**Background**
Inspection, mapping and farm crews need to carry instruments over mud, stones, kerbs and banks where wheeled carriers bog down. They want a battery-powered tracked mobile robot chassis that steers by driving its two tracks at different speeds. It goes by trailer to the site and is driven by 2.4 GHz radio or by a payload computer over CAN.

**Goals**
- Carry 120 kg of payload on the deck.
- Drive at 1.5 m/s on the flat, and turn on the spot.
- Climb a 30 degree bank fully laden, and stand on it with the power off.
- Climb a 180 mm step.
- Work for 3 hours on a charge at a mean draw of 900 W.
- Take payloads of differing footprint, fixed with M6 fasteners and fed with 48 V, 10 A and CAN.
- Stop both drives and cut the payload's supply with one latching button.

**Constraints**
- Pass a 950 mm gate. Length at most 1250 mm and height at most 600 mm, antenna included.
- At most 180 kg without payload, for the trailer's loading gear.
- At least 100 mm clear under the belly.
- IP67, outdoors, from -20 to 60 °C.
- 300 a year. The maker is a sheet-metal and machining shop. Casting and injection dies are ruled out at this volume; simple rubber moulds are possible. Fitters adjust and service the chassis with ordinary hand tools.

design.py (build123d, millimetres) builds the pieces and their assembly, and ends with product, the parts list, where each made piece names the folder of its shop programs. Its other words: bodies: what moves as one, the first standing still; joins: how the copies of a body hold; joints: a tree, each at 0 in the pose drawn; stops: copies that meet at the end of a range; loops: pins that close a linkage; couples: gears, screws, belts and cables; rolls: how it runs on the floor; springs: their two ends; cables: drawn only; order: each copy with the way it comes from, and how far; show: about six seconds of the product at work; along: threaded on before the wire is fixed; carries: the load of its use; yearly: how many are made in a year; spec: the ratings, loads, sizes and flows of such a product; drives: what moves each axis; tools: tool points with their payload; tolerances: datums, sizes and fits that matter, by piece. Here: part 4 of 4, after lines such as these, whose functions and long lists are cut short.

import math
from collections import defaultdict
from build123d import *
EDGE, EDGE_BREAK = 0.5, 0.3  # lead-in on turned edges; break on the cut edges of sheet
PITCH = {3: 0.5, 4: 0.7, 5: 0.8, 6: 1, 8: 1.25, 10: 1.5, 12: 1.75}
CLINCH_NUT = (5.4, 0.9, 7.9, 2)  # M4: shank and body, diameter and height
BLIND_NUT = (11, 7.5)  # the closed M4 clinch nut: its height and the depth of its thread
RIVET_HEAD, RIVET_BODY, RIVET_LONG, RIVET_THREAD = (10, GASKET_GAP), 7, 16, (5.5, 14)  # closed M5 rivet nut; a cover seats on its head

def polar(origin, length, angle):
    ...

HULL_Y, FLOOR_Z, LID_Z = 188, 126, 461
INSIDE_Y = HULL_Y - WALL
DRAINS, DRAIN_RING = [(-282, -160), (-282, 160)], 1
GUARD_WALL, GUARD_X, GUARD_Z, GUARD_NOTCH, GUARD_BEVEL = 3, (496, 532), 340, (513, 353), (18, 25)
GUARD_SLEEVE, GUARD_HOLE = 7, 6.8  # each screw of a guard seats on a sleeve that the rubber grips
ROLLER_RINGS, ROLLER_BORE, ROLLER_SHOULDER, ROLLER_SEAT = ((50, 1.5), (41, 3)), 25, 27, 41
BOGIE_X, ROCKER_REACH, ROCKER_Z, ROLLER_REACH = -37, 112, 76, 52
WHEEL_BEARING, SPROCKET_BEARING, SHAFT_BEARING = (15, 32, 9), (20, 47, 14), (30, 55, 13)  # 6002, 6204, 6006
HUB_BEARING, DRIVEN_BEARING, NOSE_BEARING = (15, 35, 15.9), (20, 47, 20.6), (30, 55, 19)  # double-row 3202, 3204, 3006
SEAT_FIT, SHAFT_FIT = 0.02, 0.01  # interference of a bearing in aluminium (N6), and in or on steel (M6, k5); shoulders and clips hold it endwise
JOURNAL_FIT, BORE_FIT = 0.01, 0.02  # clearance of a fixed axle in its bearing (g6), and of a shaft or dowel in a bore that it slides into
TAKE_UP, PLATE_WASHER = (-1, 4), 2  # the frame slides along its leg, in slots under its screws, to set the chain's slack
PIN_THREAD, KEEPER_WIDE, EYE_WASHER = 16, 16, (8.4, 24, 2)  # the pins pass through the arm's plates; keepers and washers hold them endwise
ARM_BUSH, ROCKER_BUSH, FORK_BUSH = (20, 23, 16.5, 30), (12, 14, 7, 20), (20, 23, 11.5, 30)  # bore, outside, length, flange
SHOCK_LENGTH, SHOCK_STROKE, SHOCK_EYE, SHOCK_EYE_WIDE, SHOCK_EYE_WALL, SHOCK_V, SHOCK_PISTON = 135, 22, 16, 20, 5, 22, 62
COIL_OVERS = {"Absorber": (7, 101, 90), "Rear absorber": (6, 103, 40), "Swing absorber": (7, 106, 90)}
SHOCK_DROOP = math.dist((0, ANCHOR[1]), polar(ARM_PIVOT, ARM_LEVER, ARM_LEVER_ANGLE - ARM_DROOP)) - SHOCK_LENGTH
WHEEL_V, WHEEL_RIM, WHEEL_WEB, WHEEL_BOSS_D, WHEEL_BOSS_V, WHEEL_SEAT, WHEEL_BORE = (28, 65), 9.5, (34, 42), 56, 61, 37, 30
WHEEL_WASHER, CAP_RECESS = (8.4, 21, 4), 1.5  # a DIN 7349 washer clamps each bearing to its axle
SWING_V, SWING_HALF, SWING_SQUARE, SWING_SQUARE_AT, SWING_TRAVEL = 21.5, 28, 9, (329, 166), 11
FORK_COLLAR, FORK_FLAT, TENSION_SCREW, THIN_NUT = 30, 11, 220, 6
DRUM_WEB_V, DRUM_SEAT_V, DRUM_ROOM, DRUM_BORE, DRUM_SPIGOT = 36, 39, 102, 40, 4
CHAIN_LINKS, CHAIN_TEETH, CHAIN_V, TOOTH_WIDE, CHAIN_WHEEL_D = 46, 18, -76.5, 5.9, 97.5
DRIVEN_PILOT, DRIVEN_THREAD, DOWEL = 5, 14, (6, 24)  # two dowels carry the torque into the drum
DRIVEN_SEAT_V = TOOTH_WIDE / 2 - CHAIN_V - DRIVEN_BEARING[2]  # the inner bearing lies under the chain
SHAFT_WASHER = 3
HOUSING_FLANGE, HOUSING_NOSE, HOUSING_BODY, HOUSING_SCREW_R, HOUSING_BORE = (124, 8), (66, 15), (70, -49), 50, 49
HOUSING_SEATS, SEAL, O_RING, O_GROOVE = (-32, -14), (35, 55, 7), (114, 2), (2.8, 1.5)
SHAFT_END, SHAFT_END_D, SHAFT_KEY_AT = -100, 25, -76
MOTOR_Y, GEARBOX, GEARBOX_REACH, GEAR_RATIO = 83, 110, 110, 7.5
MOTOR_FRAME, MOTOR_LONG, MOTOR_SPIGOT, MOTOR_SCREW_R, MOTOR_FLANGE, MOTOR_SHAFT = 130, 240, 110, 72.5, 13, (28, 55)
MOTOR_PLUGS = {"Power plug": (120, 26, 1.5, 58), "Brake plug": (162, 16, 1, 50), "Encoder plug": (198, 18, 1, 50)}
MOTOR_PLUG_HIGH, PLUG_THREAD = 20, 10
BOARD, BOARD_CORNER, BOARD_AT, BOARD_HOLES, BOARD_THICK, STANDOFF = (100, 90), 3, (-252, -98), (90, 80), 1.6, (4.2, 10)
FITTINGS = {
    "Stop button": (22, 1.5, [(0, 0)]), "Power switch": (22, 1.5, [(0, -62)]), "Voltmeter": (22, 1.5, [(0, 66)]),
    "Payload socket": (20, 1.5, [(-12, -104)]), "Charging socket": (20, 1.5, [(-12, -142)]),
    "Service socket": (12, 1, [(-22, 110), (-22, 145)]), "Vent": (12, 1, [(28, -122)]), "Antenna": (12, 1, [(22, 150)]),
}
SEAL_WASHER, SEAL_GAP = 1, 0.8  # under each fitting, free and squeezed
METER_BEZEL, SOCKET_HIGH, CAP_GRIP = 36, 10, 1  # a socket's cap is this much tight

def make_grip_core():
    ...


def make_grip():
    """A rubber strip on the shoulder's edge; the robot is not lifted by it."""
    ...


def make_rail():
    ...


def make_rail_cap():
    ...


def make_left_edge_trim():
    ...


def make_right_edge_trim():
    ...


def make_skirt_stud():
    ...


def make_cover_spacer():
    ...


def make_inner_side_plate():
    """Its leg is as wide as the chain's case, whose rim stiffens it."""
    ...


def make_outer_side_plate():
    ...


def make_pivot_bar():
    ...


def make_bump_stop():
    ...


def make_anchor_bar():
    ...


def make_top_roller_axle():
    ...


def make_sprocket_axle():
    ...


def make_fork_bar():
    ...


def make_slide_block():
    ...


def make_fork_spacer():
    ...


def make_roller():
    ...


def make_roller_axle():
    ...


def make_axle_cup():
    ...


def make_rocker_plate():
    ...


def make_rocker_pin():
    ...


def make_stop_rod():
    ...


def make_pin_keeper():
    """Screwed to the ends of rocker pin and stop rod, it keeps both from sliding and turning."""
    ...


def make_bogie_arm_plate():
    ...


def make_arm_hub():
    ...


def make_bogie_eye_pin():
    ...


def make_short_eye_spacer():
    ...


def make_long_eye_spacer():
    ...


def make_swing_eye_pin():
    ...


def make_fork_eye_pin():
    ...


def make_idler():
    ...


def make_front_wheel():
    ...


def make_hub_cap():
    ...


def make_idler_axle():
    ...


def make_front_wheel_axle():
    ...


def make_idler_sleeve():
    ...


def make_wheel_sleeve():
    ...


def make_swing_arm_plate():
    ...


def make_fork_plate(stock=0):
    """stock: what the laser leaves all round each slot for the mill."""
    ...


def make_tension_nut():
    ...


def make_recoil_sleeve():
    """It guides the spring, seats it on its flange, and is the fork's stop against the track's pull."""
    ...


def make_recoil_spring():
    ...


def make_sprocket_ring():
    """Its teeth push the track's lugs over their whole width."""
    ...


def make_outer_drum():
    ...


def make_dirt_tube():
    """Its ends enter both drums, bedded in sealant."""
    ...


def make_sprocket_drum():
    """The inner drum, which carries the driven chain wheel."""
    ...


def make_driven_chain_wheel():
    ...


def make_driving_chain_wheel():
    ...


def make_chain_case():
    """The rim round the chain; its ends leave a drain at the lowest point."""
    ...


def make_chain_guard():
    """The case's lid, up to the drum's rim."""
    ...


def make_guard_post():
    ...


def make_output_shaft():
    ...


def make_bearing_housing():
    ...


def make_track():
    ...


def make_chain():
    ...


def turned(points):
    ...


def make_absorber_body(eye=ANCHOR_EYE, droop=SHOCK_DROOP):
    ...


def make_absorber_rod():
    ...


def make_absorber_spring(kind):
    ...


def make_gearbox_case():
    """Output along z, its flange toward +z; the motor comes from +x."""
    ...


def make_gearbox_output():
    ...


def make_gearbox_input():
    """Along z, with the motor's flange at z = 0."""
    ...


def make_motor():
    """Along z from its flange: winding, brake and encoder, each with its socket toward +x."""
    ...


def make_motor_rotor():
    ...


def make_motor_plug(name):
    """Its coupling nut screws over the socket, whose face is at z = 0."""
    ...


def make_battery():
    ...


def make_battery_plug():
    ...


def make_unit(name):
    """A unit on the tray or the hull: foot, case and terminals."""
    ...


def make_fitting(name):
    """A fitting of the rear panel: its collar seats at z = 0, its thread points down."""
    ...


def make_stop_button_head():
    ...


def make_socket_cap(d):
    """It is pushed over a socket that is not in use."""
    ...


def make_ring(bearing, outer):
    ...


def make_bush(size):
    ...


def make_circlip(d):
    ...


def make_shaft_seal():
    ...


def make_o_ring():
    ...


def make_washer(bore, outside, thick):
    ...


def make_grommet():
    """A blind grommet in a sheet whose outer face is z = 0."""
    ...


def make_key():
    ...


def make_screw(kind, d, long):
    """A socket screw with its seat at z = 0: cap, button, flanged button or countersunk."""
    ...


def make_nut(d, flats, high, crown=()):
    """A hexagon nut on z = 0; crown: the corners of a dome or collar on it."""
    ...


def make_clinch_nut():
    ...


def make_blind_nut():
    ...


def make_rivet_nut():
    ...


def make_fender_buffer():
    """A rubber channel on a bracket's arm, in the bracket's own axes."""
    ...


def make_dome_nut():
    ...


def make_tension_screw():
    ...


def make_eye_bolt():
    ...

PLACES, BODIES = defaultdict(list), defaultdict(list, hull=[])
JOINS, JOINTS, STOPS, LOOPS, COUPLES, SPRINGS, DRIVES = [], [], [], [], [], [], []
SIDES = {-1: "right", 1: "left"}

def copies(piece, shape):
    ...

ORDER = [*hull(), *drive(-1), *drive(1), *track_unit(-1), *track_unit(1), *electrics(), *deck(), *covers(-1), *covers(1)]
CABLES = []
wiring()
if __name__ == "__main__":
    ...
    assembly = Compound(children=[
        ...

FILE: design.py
        *copies("Grip", make_grip()),  # Grip
        *copies("Grip core", make_grip_core()),  # Grip core
        *copies("Rail cap", make_rail_cap()),  # Rail cap
        *copies("Rail", make_rail()),  # Rail
        *copies("Skirt stud", make_skirt_stud()),  # Skirt stud
        *copies("Wheel sleeve", make_wheel_sleeve()),  # Wheel sleeve
        *copies("Stop rod", make_stop_rod()),  # Stop rod
        *copies("Pin keeper", make_pin_keeper()),  # Pin keeper
        *copies("Short eye spacer", make_short_eye_spacer()),  # Short eye spacer
        *copies("Long eye spacer", make_long_eye_spacer()),  # Long eye spacer
        *copies("Tension nut", make_tension_nut()),  # Tension nut
        *copies("Recoil sleeve", make_recoil_sleeve()),  # Recoil sleeve
        *copies("Recoil spring", make_recoil_spring()),  # Recoil spring
        *copies("Slide block", make_slide_block()),  # Slide block
        *copies("Fork spacer", make_fork_spacer()),  # Fork spacer
        *copies("Bump stop", make_bump_stop()),  # Bump stop
        *copies("Cover spacer", make_cover_spacer()),  # Cover spacer
        *copies("Guard post", make_guard_post()),  # Guard post
        *copies("Axle cup", make_axle_cup()),  # Axle cup
        *copies("Roller", make_roller()),  # Roller
        *copies("Idler", make_idler()),  # Idler
        *copies("Front wheel", make_front_wheel()),  # Front wheel
        *copies("Hub cap", make_hub_cap()),  # Hub cap
        *copies("Sprocket drum", make_sprocket_drum()),  # Sprocket drum
        *copies("Outer drum", make_outer_drum()),  # Outer drum
        *copies("Dirt tube", make_dirt_tube()),  # Dirt tube
        *copies("Bearing housing", make_bearing_housing()),  # Bearing housing
        *copies("Inner side plate", make_inner_side_plate()),  # Inner side plate
        *copies("Outer side plate", make_outer_side_plate()),  # Outer side plate
        *copies("Rocker plate", make_rocker_plate()),  # Rocker plate
        *copies("Bogie arm plate", make_bogie_arm_plate()),  # Bogie arm plate
        *copies("Arm hub", make_arm_hub()),  # Arm hub
        *copies("Fork plate", make_fork_plate()),  # Fork plate
        *copies("Sprocket ring", make_sprocket_ring()),  # Sprocket ring
        *copies("Swing arm plate", make_swing_arm_plate()),  # Swing arm plate
        *copies("Chain guard", make_chain_guard()),  # Chain guard
        *copies("Chain case", make_chain_case()),  # Chain case
        *copies("Pivot bar", make_pivot_bar()),  # Pivot bar
        *copies("Rocker pin", make_rocker_pin()),  # Rocker pin
        *copies("Idler sleeve", make_idler_sleeve()),  # Idler sleeve
        *copies("Top roller axle", make_top_roller_axle()),  # Top roller axle
        *copies("Roller axle", make_roller_axle()),  # Roller axle
        *copies("Swing eye pin", make_swing_eye_pin()),  # Swing eye pin
        *copies("Fork eye pin", make_fork_eye_pin()),  # Fork eye pin
        *copies("Anchor bar", make_anchor_bar()),  # Anchor bar
        *copies("Fork bar", make_fork_bar()),  # Fork bar
        *copies("Bogie eye pin", make_bogie_eye_pin()),  # Bogie eye pin
        *copies("Sprocket axle", make_sprocket_axle()),  # Sprocket axle
        *copies("Idler axle", make_idler_axle()),  # Idler axle
        *copies("Front wheel axle", make_front_wheel_axle()),  # Front wheel axle
        *copies("Output shaft", make_output_shaft()),  # Output shaft
        *copies("Driving chain wheel", make_driving_chain_wheel()),  # Driving chain wheel
        *copies("Driven chain wheel", make_driven_chain_wheel()),  # Driven chain wheel
        *copies("Track", make_track()),  # Track
        *copies("Chain", make_chain()),  # Chain
        *copies("Absorber body", make_absorber_body()),  # Absorber body
        *copies("Absorber rod", make_absorber_rod()),  # Absorber rod
        *copies("Absorber spring", make_absorber_spring("Absorber")),  # Absorber spring
        *copies("Rear absorber body", make_absorber_body()),  # Rear absorber body
        *copies("Rear absorber rod", make_absorber_rod()),  # Rear absorber rod
        *copies("Rear absorber spring", make_absorber_spring("Rear absorber")),  # Rear absorber spring
        *copies("Swing absorber body", make_absorber_body(SHOCK_EYE, 0)),  # Swing absorber body
        *copies("Swing absorber rod", make_absorber_rod()),  # Swing absorber rod
        *copies("Swing absorber spring", make_absorber_spring("Swing absorber")),  # Swing absorber spring
        *copies("Gearbox case", make_gearbox_case()),  # Gearbox case
        *copies("Gearbox output", make_gearbox_output()),  # Gearbox output
        *copies("Gearbox input", make_gearbox_input()),  # Gearbox input
        *copies("Motor", make_motor()),  # Motor
        *copies("Motor rotor", make_motor_rotor()),  # Motor rotor
        *copies("Power plug", make_motor_plug("Power plug")),  # Power plug
        *copies("Brake plug", make_motor_plug("Brake plug")),  # Brake plug
        *copies("Encoder plug", make_motor_plug("Encoder plug")),  # Encoder plug
        *copies("Battery", make_battery()),  # Battery
        *copies("Battery plug", make_battery_plug()),  # Battery plug
        *copies("Servo drive", make_unit("Servo drive")),  # Servo drive
        *copies("Brake resistor", make_unit("Brake resistor")),  # Brake resistor
        *copies("Contactor", make_unit("Contactor")),  # Contactor
        *copies("Main fuse", make_unit("Main fuse")),  # Main fuse
        *copies("Drive fuses", make_unit("Drive fuses")),  # Drive fuses
        *copies("Minus bar", make_unit("Minus bar")),  # Minus bar
        *copies("Precharge resistor", make_unit("Precharge resistor")),  # Precharge resistor
        *copies("Fuse block", make_unit("Fuse block")),  # Fuse block
        *copies("Relay", make_unit("Relay")),  # Relay
        *copies("Charge diode", make_unit("Charge diode")),  # Charge diode
        *copies("Converter", make_unit("Converter")),  # Converter
        *copies("Radio receiver", make_unit("Radio receiver")),  # Radio receiver
        *copies("Stop button", make_fitting("Stop button")),  # Stop button
        *copies("Power switch", make_fitting("Power switch")),  # Power switch
        *copies("Voltmeter", make_fitting("Voltmeter")),  # Voltmeter
        *copies("Payload socket", make_fitting("Payload socket")),  # Payload socket
        *copies("Charging socket", make_fitting("Charging socket")),  # Charging socket
        *copies("Service socket", make_fitting("Service socket")),  # Service socket
        *copies("Vent", make_fitting("Vent")),  # Vent
        *copies("Antenna", make_fitting("Antenna")),  # Antenna
        *copies("Stop button head", make_stop_button_head()),  # Stop button head
        *copies("Sealing washer 22", make_washer(22, 25, SEAL_WASHER)),  # Sealing washer 22
        *copies("Panel nut 22", make_nut(22, 26, 4)),  # Panel nut 22
        *copies("Sealing washer 20", make_washer(20, 26, SEAL_WASHER)),  # Sealing washer 20
        *copies("Panel nut 20", make_nut(20, 24, 4)),  # Panel nut 20
        *copies("Sealing washer 12", make_washer(12, 17, SEAL_WASHER)),  # Sealing washer 12
        *copies("Panel nut 12", make_nut(12, 15, 4)),  # Panel nut 12
        *copies("Voltmeter gasket", make_washer(FITTINGS["Voltmeter"][0], METER_BEZEL, SEAL_WASHER)),  # Voltmeter gasket
        *copies("Socket cap 20", make_socket_cap(20)),  # Socket cap 20
        *copies("Socket cap 12", make_socket_cap(12)),  # Socket cap 12
        *copies("Left edge trim", make_left_edge_trim()),  # Left edge trim
        *copies("Right edge trim", make_right_edge_trim()),  # Right edge trim
        *copies("Bearing 6002 inner ring", make_ring(WHEEL_BEARING, False)),  # Bearing 6002 inner ring
        *copies("Bearing 6002 outer ring", make_ring(WHEEL_BEARING, True)),  # Bearing 6002 outer ring
        *copies("Bearing 6204 inner ring", make_ring(SPROCKET_BEARING, False)),  # Bearing 6204 inner ring
        *copies("Bearing 6204 outer ring", make_ring(SPROCKET_BEARING, True)),  # Bearing 6204 outer ring
        *copies("Bearing 6006 inner ring", make_ring(SHAFT_BEARING, False)),  # Bearing 6006 inner ring
        *copies("Bearing 6006 outer ring", make_ring(SHAFT_BEARING, True)),  # Bearing 6006 outer ring
        *copies("Bearing 3202 inner ring", make_ring(HUB_BEARING, False)),  # Bearing 3202 inner ring
        *copies("Bearing 3202 outer ring", make_ring(HUB_BEARING, True)),  # Bearing 3202 outer ring
        *copies("Bearing 3204 inner ring", make_ring(DRIVEN_BEARING, False)),  # Bearing 3204 inner ring
        *copies("Bearing 3204 outer ring", make_ring(DRIVEN_BEARING, True)),  # Bearing 3204 outer ring
        *copies("Bearing 3006 inner ring", make_ring(NOSE_BEARING, False)),  # Bearing 3006 inner ring
        *copies("Bearing 3006 outer ring", make_ring(NOSE_BEARING, True)),  # Bearing 3006 outer ring
        *copies("Arm bush", make_bush(ARM_BUSH)),  # Arm bush
        *copies("Rocker bush", make_bush(ROCKER_BUSH)),  # Rocker bush
        *copies("Swing arm bush", make_bush(FORK_BUSH)),  # Swing arm bush
        *copies("Circlip 15", make_circlip(15)),  # Circlip 15
        *copies("Circlip 16", make_circlip(16)),  # Circlip 16
        *copies("Circlip 20", make_circlip(20)),  # Circlip 20
        *copies("Circlip 30", make_circlip(30)),  # Circlip 30
        *copies("Shaft seal", make_shaft_seal()),  # Shaft seal
        *copies("O-ring", make_o_ring()),  # O-ring
        *copies("Key", make_key()),  # Key
        *copies("Dowel", turned([(0, 0), (DOWEL[0], 0, EDGE), (*DOWEL, EDGE), (0, DOWEL[1])])),  # Dowel
        *copies("Eye pin washer", make_washer(*EYE_WASHER)),  # Eye pin washer
        *copies("Wheel washer", make_washer(*WHEEL_WASHER)),  # Wheel washer
        *copies("Shaft washer", make_washer(8.4, 40, SHAFT_WASHER)),  # Shaft washer
        *copies("Plate washer", make_washer(10.5, 20, PLATE_WASHER)),  # Plate washer
        *copies("Drain ring", make_washer(5.2, 9, DRAIN_RING)),  # Drain ring
        *copies("Guard sleeve", make_washer(4.3, GUARD_SLEEVE, GUARD_WALL)),  # Guard sleeve
        *copies("Grommet", make_grommet()),  # Grommet
        *copies("Fender buffer", make_fender_buffer()),  # Fender buffer
        *copies("Guard screw, thread lock", make_screw("flanged", 4, 8)),  # Guard screw, thread lock
        *copies("Bar screw, thread lock", make_screw("flanged", 8, 16)),  # Bar screw, thread lock
        *copies("Axle screw, thread lock", make_screw("flanged", 6, 16)),  # Axle screw, thread lock
        *copies("Rocker screw, thread lock", make_screw("ISO7380", 6, 16)),  # Rocker screw, thread lock
        *copies("Chain wheel screw, thread lock", make_screw("ISO7380", 6, 35)),  # Chain wheel screw, thread lock
        *copies("Hub cap screw, thread lock", make_screw("ISO10642", 4, 12)),  # Hub cap screw, thread lock
        *copies("Drum screw, thread lock", make_screw("ISO10642", 8, 45)),  # Drum screw, thread lock
        *copies("Housing screw, sealing thread lock", make_screw("ISO10642", 8, 25)),  # Housing screw, sealing thread lock
        *copies("Motor screw, thread lock", make_screw("ISO4762", 8, 25)),  # Motor screw, thread lock
        *copies("Plate screw, thread lock", make_screw("ISO4762", 10, 25)),  # Plate screw, thread lock
        *copies("Cover screw, thread lock", make_screw("ISO4762", 8, 25)),  # Cover screw, thread lock
        *copies("Chain guard screw, thread lock", make_screw("ISO4762", 5, 40)),  # Chain guard screw, thread lock
        *copies("Sheet screw, thread lock", make_screw("ISO7380", 5, 10)),  # Sheet screw, thread lock
        *copies("Tray screw, thread lock", make_screw("ISO7380", 5, 12)),  # Tray screw, thread lock
        *copies("Panel screw, thread lock", make_screw("ISO7380", 5, 16)),  # Panel screw, thread lock
        *copies("Small screw, thread lock", make_screw("ISO7380", 4, 8)),  # Small screw, thread lock
        *copies("Rail screw, thread lock", make_screw("DIN7991", 4, 12)),  # Rail screw, thread lock
        *copies("Board screw, thread lock", make_screw("ISO4762", 3, 6)),  # Board screw, thread lock
        *copies("Tension screw", make_tension_screw()),  # Tension screw
        *copies("Lock nut", make_nut(12, 18, THIN_NUT)),  # Lock nut
        *copies("Collar nut, thread lock", make_nut(12, 18, THIN_NUT)),  # Collar nut, thread lock
        *copies("Welded nut M5", make_nut(5, 8, 4.7)),  # Welded nut M5
        *copies("Welded nut M8", make_nut(8, 13, 6.8)),  # Welded nut M8
        *copies("Rivet nut", make_rivet_nut()),  # Rivet nut
        *copies("Blind clinch nut", make_blind_nut()),  # Blind clinch nut
        *copies("Strap nut", make_nut(6, 10, 5, [(6, 5), (9.4, 5), (8, 6.9), (6, 6.9)])),  # Strap nut
        *copies("Flange nut", make_nut(6, 10, 6, [(6, 0), (14.2, 0), (14.2, 1.1), (9.8, 2), (6, 2)])),  # Flange nut
        *copies("Dome nut, thread lock", make_dome_nut()),  # Dome nut, thread lock
        *copies("Weld stud", turned([(0, 0), (7.5, 0), (7.5, 0.8), (6, 0.8), (6, 12, EDGE), (0, 12)])),  # Weld stud
        *copies("Board standoff", turned([(3, 0), (STANDOFF[0], 0), STANDOFF, (3, STANDOFF[1])])),  # Board standoff
        *copies("Clinch nut", make_clinch_nut()),  # Clinch nut
        *copies("Eye bolt, thread lock", make_eye_bolt()),  # Eye bolt, thread lock
    ])

MILD, STRONG, CARBON, TOUGH, STAINLESS = "mild steel S235", "structural steel S355", "steel C45", "alloy steel 42CrMo4", "stainless steel 303"
ALLOY, SHEET_ALLOY, EPDM = "aluminium 6061-T6", "aluminium 5052-H32", "rubber EPDM"
BLACK, GREY, ANODISED, ZINC, DARK = "#1c1c1c paint", "#bdbdbd paint", "#202020 anodised aluminium", "zinc steel", "#303030 zinc steel"
RUBBER, PLASTIC = "black rubber", "#1a1a1a plastic"
SERVO = "brushless servo motor 48 V 1500 W 1500 rpm, 9.5 N m, 28 N m peak, 130 frame, with 2500-line encoder and spring-applied brake 12 N m, 24 V 20 W"
REDUCER = "right-angle gearbox 7.5:1, hollow output 25, 220 N m"
STOP_BUTTON = "sealed emergency stop button 22 mm, short body, red head 40, twist release, 2 NC 60 V 3 A, IP67"
TRIM = "self-adhesive U edge trim 9 x 5 for 2 mm sheet, cut to length"
BUSH = "mild steel strip with sintered bronze and PTFE lining"


def made(folder, material, finish, **more):
    return {"folder": folder, "material": material, "finish": finish, **more}


def bought(name, material, finish, grams, **more):
    return {"bought": name, "material": material, "finish": finish, "grams": grams, **more}


def thread(male, d, pitch, start, end, place=Location()):
    return {"male": male, "d": d, "pitch": pitch, "from": list((place * Pos(0, 0, start)).position), "to": list((place * Pos(0, 0, end)).position)}


def coil_over(kind, droop, grams):
    """The three parts of an absorber that stands so far from its full length."""
    _, free, rate = COIL_OVERS[kind]
    name = f"coil-over shock absorber {SHOCK_LENGTH + droop:.0f} mm, stroke {SHOCK_STROKE + droop:.0f}, spring {rate} N/mm, free length {free}"
    return {kind + " body": bought(name, "aluminium", ANODISED, 110), kind + " rod": bought(name, "steel", "chrome", 100), kind + " spring": bought(name, "spring steel", BLACK, grams)}


def sealed_bearing(size, sizes, inner, outer):
    name = f"{'double-row angular contact ' * (size < 6000)}ball bearing {size}-2RS {sizes[0]} x {sizes[1]} x {sizes[2]}"
    return {f"Bearing {size} inner ring": bought(name, "steel", "steel", inner), f"Bearing {size} outer ring": bought(name, "steel", "steel", outer)}


def motor_plug(piece, poles, grams):
    _, d, pitch, _ = MOTOR_PLUGS[piece]
    return bought(f"keyed circular cable plug M{d} x {pitch}, {poles}", "brass", "nickel", grams, threads=[thread(False, d, pitch, 0, -PLUG_THREAD)])


def fitting(piece, *entry):
    return bought(*entry, threads=[thread(True, *FITTINGS[piece][:2], -13, -0.5)])


GEARBOX_THREADS = [thread(False, 8, 1.25, 0, -16, Pos(*polar((0, 0), HOUSING_SCREW_R, 60 * k), INSIDE_Y - MOTOR_Y)) for k in range(6)] + \
                  [thread(False, 8, 1.25, 0, -16, Pos(GEARBOX_REACH, *polar((0, 0), MOTOR_SCREW_R, 45 + 90 * k)) * Rot(0, 90, 0)) for k in range(4)]
MOTOR_THREADS = [thread(True, d, pitch, 0, -PLUG_THREAD - 2, Pos(MOTOR_FRAME / 2 + MOTOR_PLUG_HIGH, 0, z) * Rot(0, 90, 0)) for z, d, pitch, _ in MOTOR_PLUGS.values()]


def held_close(d, band, *zs, also=()):
    """A bearing's seat, held to this band about its size as drawn."""
    seats = [*[(d, band, z) for z in zs], *also]
    return {"general": "ISO 2768-mK", "features": [{"at": [d / 2, 0, z], "size": band, "ra": 0.8} for d, band, z in seats]}


def both_sides(moves):
    return {f"{side} {joint}": value for side in SIDES.values() for joint, value in moves.items()}


product = {
    "name": "Tracked mobile robot chassis",
    "yearly": 300,
    "pieces": {
        "Hull side": made("hull_side", MILD, BLACK),
        "Belly": made("belly", MILD, BLACK),
        "Tail plate": made("tail_plate", MILD, BLACK),
        "Rim": made("rim", MILD, BLACK),
        "Hull boss": made("hull_boss", MILD, BLACK),
        "Hull post": made("hull_post", MILD, BLACK),
        "Fender bracket": made("fender_bracket", MILD, BLACK),
        "Cross rib": made("cross_rib", MILD, BLACK),
        "Tray rib": made("tray_rib", MILD, BLACK),
        "Battery tray": made("battery_tray", MILD, BLACK),
        "Battery strap": made("battery_strap", MILD, ZINC),
        "Battery pad": made("battery_pad", EPDM, RUBBER),
        "Motor pad": made("motor_pad", EPDM, RUBBER),
        "Strap pad": made("strap_pad", "foam", "black foam"),
        "Lid gasket": made("lid_gasket", "foam", "black foam"),
        "Panel gasket": made("panel_gasket", "foam", "black foam"),
        "Electronics tray": made("electronics_tray", SHEET_ALLOY, "aluminium"),
        "Controller board": made("controller_board", "FR4", "green plastic"),
        "Lid": made("lid", SHEET_ALLOY, GREY),
        "Lid rib": made("lid_rib", SHEET_ALLOY, GREY),
        "Front plate": made("front_plate", SHEET_ALLOY, GREY),
        "Left shoulder": made("left_shoulder", SHEET_ALLOY, GREY),
        "Right shoulder": made("right_shoulder", SHEET_ALLOY, GREY),
        "Skirt": made("skirt", SHEET_ALLOY, GREY),
        "Left fender": made("left_fender", SHEET_ALLOY, GREY),
        "Right fender": made("right_fender", SHEET_ALLOY, GREY),
        "Sprocket cover": made("sprocket_cover", SHEET_ALLOY, GREY),
        "Rear panel": made("rear_panel", MILD, BLACK),
        "Left front guard": made("left_front_guard", EPDM, RUBBER),
        "Right front guard": made("right_front_guard", EPDM, RUBBER),
        "Left rear guard": made("left_rear_guard", EPDM, RUBBER),
        "Right rear guard": made("right_rear_guard", EPDM, RUBBER),
        "Grip": made("grip", EPDM, RUBBER),
        "Grip core": made("grip_core", ALLOY, "aluminium"),
        "Rail cap": made("rail_cap", EPDM, RUBBER),
        "Rail": made("rail", "aluminium 6063-T6", "aluminium"),
        "Skirt stud": made("skirt_stud", CARBON, ZINC),
        "Wheel sleeve": made("wheel_sleeve", CARBON, ZINC),
        "Stop rod": made("stop_rod", CARBON, ZINC),
        "Pin keeper": made("pin_keeper", MILD, BLACK),
        "Short eye spacer": made("short_eye_spacer", ALLOY, ANODISED),
        "Long eye spacer": made("long_eye_spacer", ALLOY, ANODISED),
        "Tension nut": made("tension_nut", CARBON, ZINC, threads=[thread(False, 12, PITCH[12], -FORK_FLAT, FORK_FLAT, Rot(0, 90, 0))]),
        "Recoil sleeve": made("recoil_sleeve", CARBON, ZINC),
        "Recoil spring": made("recoil_spring", "spring steel", "#303030 zinc flake"),
        "Cover spacer": made("cover_spacer", ALLOY, ANODISED),
        "Guard post": made("guard_post", ALLOY, ANODISED),
        "Axle cup": made("axle_cup", ALLOY, ANODISED),
        "Roller": made("roller", ALLOY, ANODISED),
        "Idler": made("idler", ALLOY, ANODISED),
        "Front wheel": made("front_wheel", ALLOY, ANODISED),
        "Hub cap": made("hub_cap", ALLOY, ANODISED),
        "Sprocket drum": made("sprocket_drum", ALLOY, ANODISED),
        "Bearing housing": made("bearing_housing", ALLOY, ANODISED),
        "Inner side plate": made("inner_side_plate", STRONG, BLACK),
        "Outer side plate": made("outer_side_plate", STRONG, BLACK),
        "Rocker plate": made("rocker_plate", STRONG, BLACK),
        "Bogie arm plate": made("bogie_arm_plate", STRONG, BLACK),
        "Arm hub": made("arm_hub", STRONG, BLACK),
        "Fork plate": made("fork_plate", STRONG, DARK),
        "Sprocket ring": made("sprocket_ring", ALLOY, ANODISED),
        "Swing arm plate": made("swing_arm_plate", STRONG, GREY),
        "Chain guard": made("chain_guard", SHEET_ALLOY, BLACK),
        "Chain case": made("chain_case", MILD, BLACK),
        "Pivot bar": made("pivot_bar", STAINLESS, "stainless steel"),
        "Rocker pin": made("rocker_pin", STAINLESS, "stainless steel"),
        "Idler sleeve": made("idler_sleeve", STAINLESS, "stainless steel"),
        "Top roller axle": made("top_roller_axle", CARBON, DARK),
        "Roller axle": made("roller_axle", CARBON, DARK),
        "Swing eye pin": made("swing_eye_pin", CARBON, DARK),
        "Fork eye pin": made("fork_eye_pin", CARBON, DARK),
        "Anchor bar": made("anchor_bar", TOUGH, DARK),
        "Fork bar": made("fork_bar", TOUGH, DARK),
        "Bogie eye pin": made("bogie_eye_pin", TOUGH, DARK),
        "Sprocket axle": made("sprocket_axle", TOUGH, DARK),
        "Idler axle": made("idler_axle", TOUGH, DARK),
        "Front wheel axle": made("front_wheel_axle", TOUGH, DARK),
        "Output shaft": made("output_shaft", TOUGH, DARK),
        "Driving chain wheel": made("driving_chain_wheel", TOUGH, DARK),
        "Driven chain wheel": made("driven_chain_wheel", TOUGH, DARK),
        "Outer drum": made("outer_drum", ALLOY, ANODISED),
        "Dirt tube": made("dirt_tube", ALLOY, ANODISED),
        "Slide block": made("slide_block", "acetal (POM)", PLASTIC),
        "Fork spacer": made("fork_spacer", ALLOY, ANODISED),
        "Bump stop": made("bump_stop", CARBON, DARK),
        "Heat sink": made("heat_sink", "aluminium 6063-T6", ANODISED),
        "Track": bought("rubber track 150 x 58.8 x 38 links, aramid cord", "rubber NR", "#1a1a1a rubber", 6400),
        "Chain": bought(f"O-ring roller chain 520, 5/8 x 1/4, greased for life, 35 kN, {CHAIN_LINKS} pitches, riveted endless", "steel", "steel", 1150),
        **coil_over("Absorber", SHOCK_DROOP, 280),
        **coil_over("Rear absorber", SHOCK_DROOP, 210),
        **coil_over("Swing absorber", 0, 280),
        "Gearbox case": bought(REDUCER, "aluminium", "grey paint", 3700, threads=GEARBOX_THREADS),
        "Gearbox output": bought(REDUCER, "steel", "steel", 1400),
        "Gearbox input": bought(REDUCER, "steel", "steel", 500),
        "Motor": bought(SERVO, "aluminium", BLACK, 10400, threads=MOTOR_THREADS),
        "Motor rotor": bought(SERVO, "steel", "steel", 4000),
        "Power plug": motor_plug("Power plug", "3 poles and earth, 60 V 50 A", 90),
        "Brake plug": motor_plug("Brake plug", "2 poles, 60 V 5 A", 30),
        "Encoder plug": motor_plug("Encoder plug", "8 poles, shielded", 35),
        "Battery": bought("lithium battery 48 V 72 Ah in a steel case, with protection board, heater run from the charger, thermistors, CAN port and a shrouded socket", "steel", "#24407a paint", 27000),
        "Battery plug": bought("keyed right-angle battery plug, 2 poles, 60 V 175 A, for 25 mm2, and 2 signal contacts", "PC", "grey plastic", 150),
        "Servo drive": bought("servo drive 48 V, 40 A lasting, 120 A peak, brake chopper 57 V 20 A, CAN and encoder input", "aluminium", ANODISED, 750),
        "Brake resistor": bought("braking resistor 3 ohm 300 W, 1100 W for 30 s, aluminium case, with thermal switch and lead", "aluminium", "aluminium", 650),
        "Contactor": bought("sealed contactor 200 A, coil 24 V 2 W", "PBT-GF30", PLASTIC, 430),
        "Main fuse": bought("bolt-down fuse 125 A 58 V in its holder", "PBT-GF30", "red plastic", 110),
        "Drive fuses": bought("fuse holder on a common stud, 58 V: two bolt-down fuses 60 A, one 5 A", "PBT-GF30", PLASTIC, 130),
        "Minus bar": bought("bus bar 150 A, four M8 studs", "PBT-GF30", PLASTIC, 120),
        "Precharge resistor": bought("resistor 15 ohm 50 W, aluminium case", "aluminium", "gold", 25),
        "Fuse block": bought("blade fuse block 58 V with M8 feed studs: 15 A payload, 20 A charge, 5 A control, 5 A precharge", "PBT-GF30", PLASTIC, 110),
        "Relay": bought("relay 60 V DC 20 A, normally open, coil 24 V 1 W", "PBT-GF30", PLASTIC, 45),
        "Charge diode": bought("ideal diode module 60 V 30 A", "aluminium", ANODISED, 40),
        "Converter": bought("DC converter 48 V to 24 V 5 A", "aluminium", "aluminium", 220),
        "Radio receiver": bought("radio receiver 2.4 GHz, 5 V, serial output, coaxial antenna socket", "PA6", PLASTIC, 20),
        "Stop button": fitting("Stop button", STOP_BUTTON, "PA6", "yellow plastic", 45),
        "Power switch": fitting("Power switch", "panel push button 22 mm, latching, lit, 60 V 5 A, IP67", "stainless steel", "stainless steel", 35),
        "Voltmeter": fitting("Voltmeter", "panel voltmeter 22 mm, 20 to 60 V, IP67", "PC", PLASTIC, 20),
        "Payload socket": fitting("Payload socket", "circular panel socket M20, 4 pins, 60 V 20 A, IP67", "PA6", PLASTIC, 20),
        "Charging socket": fitting("Charging socket", "circular panel socket M20, 2 pins, 60 V 20 A, IP67", "PA6", PLASTIC, 20),
        "Service socket": fitting("Service socket", "circular connector M12 A, 5 pins, panel, 60 V 4 A, IP67", "brass", "nickel", 15),
        "Vent": fitting("Vent", "membrane pressure vent M12, IP67", "PA6", PLASTIC, 3),
        "Antenna": fitting("Antenna", "whip antenna 2.4 GHz, panel mount", "stainless steel", PLASTIC, 45),
        "Stop button head": bought(STOP_BUTTON, "PA6", "red plastic", 14),
        "Sealing washer 22": bought("flat sealing washer 22 x 25 x 1, EPDM", EPDM, RUBBER, 0.1),
        "Panel nut 22": bought("panel nut M22 x 1.5", "brass", "nickel", 5, threads=[thread(False, 22, 1.5, 0, 4)]),
        "Sealing washer 20": bought("flat sealing washer 20 x 26 x 1, EPDM", EPDM, RUBBER, 0.2),
        "Panel nut 20": bought("panel nut M20 x 1.5", "brass", "nickel", 5, threads=[thread(False, 20, 1.5, 0, 4)]),
        "Sealing washer 12": bought("flat sealing washer 12 x 17 x 1, EPDM", EPDM, RUBBER, 0.1),
        "Panel nut 12": bought("panel nut M12 x 1", "brass", "nickel", 3, threads=[thread(False, 12, 1, 0, 4)]),
        "Voltmeter gasket": bought("flat gasket 22 x 36 x 1, EPDM", EPDM, RUBBER, 0.7),
        "Socket cap 20": bought("push-on sealing cap for an M20 socket, EPDM", EPDM, RUBBER, 3),
        "Socket cap 12": bought("push-on sealing cap for an M12 socket, EPDM", EPDM, RUBBER, 1.5),
        "Left edge trim": bought(TRIM, "rubber EPDM", "#a01c22 plastic", 60),
        "Right edge trim": bought(TRIM, "rubber EPDM", "#a01c22 plastic", 60),
        **sealed_bearing(6002, WHEEL_BEARING, 10, 20),
        **sealed_bearing(6204, SPROCKET_BEARING, 36, 70),
        **sealed_bearing(6006, SHAFT_BEARING, 40, 76),
        **sealed_bearing(3202, HUB_BEARING, 22, 44),
        **sealed_bearing(3204, DRIVEN_BEARING, 53, 105),
        **sealed_bearing(3006, NOSE_BEARING, 55, 105),
        "Arm bush": bought("flanged composite bush 20 x 23 x 16.5, flange 30", BUSH, "tin-plated steel", 16),
        "Rocker bush": bought("flanged composite bush 12 x 14 x 7, flange 20", BUSH, "tin-plated steel", 3),
        "Swing arm bush": bought("flanged composite bush 20 x 23 x 11.5, flange 30", BUSH, "tin-plated steel", 12),
        "Circlip 15": bought("shaft circlip DIN 471 15 x 1", "spring steel", "blackened spring steel", 0.7, flexible=True),
        "Circlip 16": bought("shaft circlip DIN 471 16 x 1", "spring steel", "blackened spring steel", 0.7, flexible=True),
        "Circlip 20": bought("shaft circlip DIN 471 20 x 1.2", "spring steel", "blackened spring steel", 1.3, flexible=True),
        "Circlip 30": bought("shaft circlip DIN 471 30 x 1.5", "spring steel", "blackened spring steel", 3.3, flexible=True),

        "Shaft seal": bought("rotary shaft seal 35 x 55 x 7, type AS, nbr", "rubber NBR", RUBBER, 20),
        "O-ring": {"bought": "ORING 114x2"},
        "Key": bought("parallel key DIN6885 A 8 x 7 x 32, steel C45", "steel C45", "bright steel", 13),
        "Dowel": {"bought": "ISO2338 6x24"},
        "Eye pin washer": bought("large washer ISO7093 M8, 8.4 x 24 x 2", "steel", ZINC, 6),
        "Wheel washer": bought("heavy washer DIN 7349 M8, 8.4 x 21 x 4", "steel", ZINC, 9),
        "Shaft washer": bought("shaft end washer 8.4 x 40 x 3", "steel", ZINC, 28),
        "Plate washer": {"bought": "ISO7089 M10"},
        "Drain ring": bought("flat sealing ring DIN 7603 5 x 9 x 1, aluminium", "aluminium", "aluminium", 0.1),
        "Guard sleeve": bought("aluminium round spacer M4 x 3, plain, outside 7", "aluminium", ANODISED, 0.2),
        "Grommet": bought("rubber grommet, blind, for a 25 mm hole, 25 x 19, 2 mm panel", "rubber", RUBBER, 3.3, flexible=True),
        "Fender buffer": bought("self-adhesive rubber U channel 7 x 10 for 3 mm sheet, cut to length", EPDM, RUBBER, 3),
        "Guard screw, thread lock": bought("flanged button head screw ISO 7380-2 M4x8, 10.9", "steel", "#303030 zinc flake", 1.4, threads=[thread(True, 4, 0.7, 0, -8)]),
        "Bar screw, thread lock": bought("flanged button head screw ISO 7380-2 M8x16, 10.9", "steel", ZINC, 10, threads=[thread(True, 8, 1.25, 0, -16)]),
        "Axle screw, thread lock": bought("flanged button head screw ISO 7380-2 M6x16, 10.9", "steel", ZINC, 5, threads=[thread(True, 6, 1, 0, -16)]),
        "Rocker screw, thread lock": {"bought": "ISO7380 M6x16", "finish": ZINC},
        "Chain wheel screw, thread lock": {"bought": "ISO7380 M6x35", "finish": ZINC},
        "Hub cap screw, thread lock": {"bought": "ISO10642 M4x12", "finish": ZINC},
        "Drum screw, thread lock": {"bought": "ISO10642 M8x45", "finish": ZINC},
        "Housing screw, sealing thread lock": {"bought": "ISO10642 M8x25", "finish": ZINC},
        "Motor screw, thread lock": {"bought": "ISO4762 M8x25", "finish": ZINC},
        "Plate screw, thread lock": {"bought": "ISO4762 M10x25", "finish": ZINC},
        "Cover screw, thread lock": {"bought": "ISO4762 M8x25", "finish": ZINC},
        "Chain guard screw, thread lock": {"bought": "ISO4762 M5x40", "finish": ZINC},
        "Sheet screw, thread lock": {"bought": "ISO7380 M5x10", "finish": ZINC},
        "Tray screw, thread lock": {"bought": "ISO7380 M5x12", "finish": ZINC},
        "Panel screw, thread lock": {"bought": "ISO7380 M5x16", "finish": ZINC},
        "Small screw, thread lock": {"bought": "ISO7380 M4x8", "finish": ZINC},
        "Rail screw, thread lock": bought("countersunk socket screw DIN 7991 M4x12, head 8, 10.9", "steel", ZINC, 1.2, threads=[thread(True, 4, 0.7, -2, -12)]),
        "Board screw, thread lock": {"bought": "ISO4762 M3x6", "finish": ZINC},
        "Tension screw": {"bought": f"ISO4017 M12x{TENSION_SCREW}"},
        "Lock nut": {"bought": "ISO4035 M12"},
        "Collar nut, thread lock": {"bought": "ISO4035 M12"},
        "Welded nut M5": {"bought": "ISO4032 M5", "finish": BLACK},
        "Welded nut M8": {"bought": "ISO4032 M8", "finish": BLACK},
        "Rivet nut": bought("closed-end rivet nut M5, flat head with seal, sheet 0.5-3, steel", "steel", ZINC, 3.5, threads=[thread(False, 5, 0.8, -RIVET_THREAD[0], -RIVET_THREAD[1])]),
        "Blind clinch nut": bought("closed self-clinching nut M4, sealed shank", "steel", ZINC, 1.7, threads=[thread(False, 4, 0.7, -CLINCH_NUT[1], BLIND_NUT[1])]),
        "Strap nut": {"bought": "ISO7040 M6"},
        "Flange nut": bought("serrated flange nut M6, class 8, zinc plated, DIN 6923", "steel", ZINC, 3.8, threads=[thread(False, 6, 1, 0, 6)]),
        "Dome nut, thread lock": {"bought": "DIN1587 M6"},
        "Weld stud": bought("weld stud M6 x 12, ISO 13918 PT", "steel", "steel", 3, threads=[thread(True, 6, 1, 1.5, 12)]),
        "Board standoff": {"bought": "STANDOFF M3x10"},
        "Clinch nut": {"bought": "CLINCH M4"},
        "Eye bolt, thread lock": bought("eye bolt DIN580 M10, 230 kg", "forged steel C15E", ZINC, 93, threads=[thread(True, 10, 1.5, -17, 0)]),
    },
    "tolerances": {
        "Roller": held_close(WHEEL_BEARING[1] - SEAT_FIT, "JS6", ROLLER_SEAT + 4, -ROLLER_SEAT - 4),
        "Idler": held_close(HUB_BEARING[1] - SEAT_FIT, "JS6", WHEEL_SEAT + 4),
        "Front wheel": held_close(HUB_BEARING[1] - SEAT_FIT, "JS6", WHEEL_SEAT + 4),
        "Sprocket drum": held_close(SPROCKET_BEARING[1] - SEAT_FIT, "JS6", DRUM_SEAT_V + 4),
        "Outer drum": held_close(SPROCKET_BEARING[1] - SEAT_FIT, "JS6", DRUM_SEAT_V + 4),
        "Driven chain wheel": held_close(DRIVEN_BEARING[1] - SHAFT_FIT, "JS6", TOOTH_WIDE),
        "Bearing housing": held_close(SHAFT_BEARING[1] - SEAT_FIT, "JS6", HOUSING_SEATS[0] - 4, HOUSING_SEATS[1] + 4),
        "Output shaft": held_close(SHAFT_BEARING[0] + SHAFT_FIT, "js5", HOUSING_SEATS[1], also=[(SHAFT_END_D - BORE_FIT, "js6", SHAFT_END + 4)]),
        "Roller axle": held_close(WHEEL_BEARING[0] - JOURNAL_FIT, "js6", ROLLER_SEAT + 4, -ROLLER_SEAT - 4),
        "Top roller axle": held_close(WHEEL_BEARING[0] - JOURNAL_FIT, "js6", ROLLER_SEAT + 4, -ROLLER_SEAT - 4),
        "Idler axle": held_close(HUB_BEARING[0] - JOURNAL_FIT, "js6", WHEEL_SEAT + 4, -WHEEL_SEAT - 4),
        "Front wheel axle": held_close(HUB_BEARING[0] - JOURNAL_FIT, "js6", WHEEL_SEAT + 4, -WHEEL_SEAT - 4),
        "Sprocket axle": held_close(SPROCKET_BEARING[0] - JOURNAL_FIT, "js6", DRUM_SEAT_V + 4, -DRIVEN_SEAT_V - 4),
    },
    "bodies": dict(BODIES),
    "joins": JOINS,
    "joints": JOINTS,
    "stops": STOPS,
    "loops": LOOPS,
    "couples": COUPLES,
    "springs": SPRINGS,
    "drives": DRIVES,
    # Supply rails. 48 V from the battery's plug, 75 A rated and 225 A peak, 25 mm2: main fuse, contactor, a 60 A fuse and 10 mm2 for each servo drive; return by the minus bar.
    # 48 V from the main fuse to the fuse block, 25 mm2; from there two cores each: a 15 A fuse and a relay for the payload socket's 10 A, 20 A from the charging socket through a diode,
    # 5 A through the power switch to converter and voltmeter, and 5 A through a relay and the precharge resistor to the drives. Switched off, no socket is live.
    # 24 V 5 A from the converter to the controller board, which makes 5 V for the CAN transceivers and the radio receiver, and 3.3 V for its processor.
    # Each motor: its servo drive, 3 x 6 mm2. Each encoder: the same drive, shielded 8 cores. Each brake: its own 24 V 0.8 A output of the board.
    # Braking: above 57 V, as when the pack is full or cold and takes no charge, each drive's chopper feeds its own resistor 1080 W, 2 x 2.5 mm2 with 2 cores for the thermal switch.
    # The laden robot returns 1940 W down 30 degrees. The controller slows it when a resistor or the pack is hot.
    # Stop button: its two contacts, in series, feed the board's five outputs, so that it drops contactor and both relays, and lets both brakes fall in.
    # A 33 V suppressor across each coil ends its current at once.
    # The board reads the drives' bus, and closes the contactor once the resistor has brought this to 90%.
    # A tilt sensor on the board reads the robot's pitch. Beyond what the load allows, the board stops the robot and lets it drive only back the way it came.
    # CAN: one bus from the board to the right and the left drive and, by the battery's plug, to the pack, which ends it; another to the payload socket. Antenna: radio receiver, then the board's serial input.
    # Service sockets: the board and the left drive.
    # On the board, supply, stop button, bus and radio each have a plug that fits no other header; the five coils share one pin-out, and so do the two CAN buses.
    "cables": CABLES,
    "rolls": {"along": [1, 0, 0], "wheels": [["right sprocket", "Sprocket drum-1"], ["left sprocket", "Sprocket drum-2"]]},
    "tools": [{"on": "Lid-1", "at": [BOGIE_X + 80, 0, LID_Z], "payload_kg": 120}],
    "carries": [{"on": ["Rail-1", "Rail-2"], "newtons": 1180}],
    "spec": {"size": [None, 845, None], "grams": 180000, "volts": 48, "watts": 900, "run_hours": 3, "ip": 67, "use": "vehicle, outdoor", "celsius": [-20, 60]},
    "order": ORDER,
    "show": [
        {"move": {"roll": 400}, "seconds": 1.2},
        {"move": {"roll": 550, **both_sides({"swing arm": SWING_TRAVEL, "recoil": 9})}, "seconds": 0.6, "steady": True},
        {"move": {"roll": 750, **both_sides({"swing arm": 0, "recoil": 0, "front bogie arm": 12, "front rocker": 12})}, "seconds": 0.7, "steady": True},
        {"move": {"roll": 950, **both_sides({"front bogie arm": 0, "front rocker": 0, "rear bogie arm": 12, "rear rocker": -12})}, "seconds": 0.7, "steady": True},
        {"move": {"roll": 1100, **both_sides({"rear bogie arm": 0, "rear rocker": 0})}, "seconds": 0.6},
        {"move": {"roll": 0}, "seconds": 2.2},
    ],
}
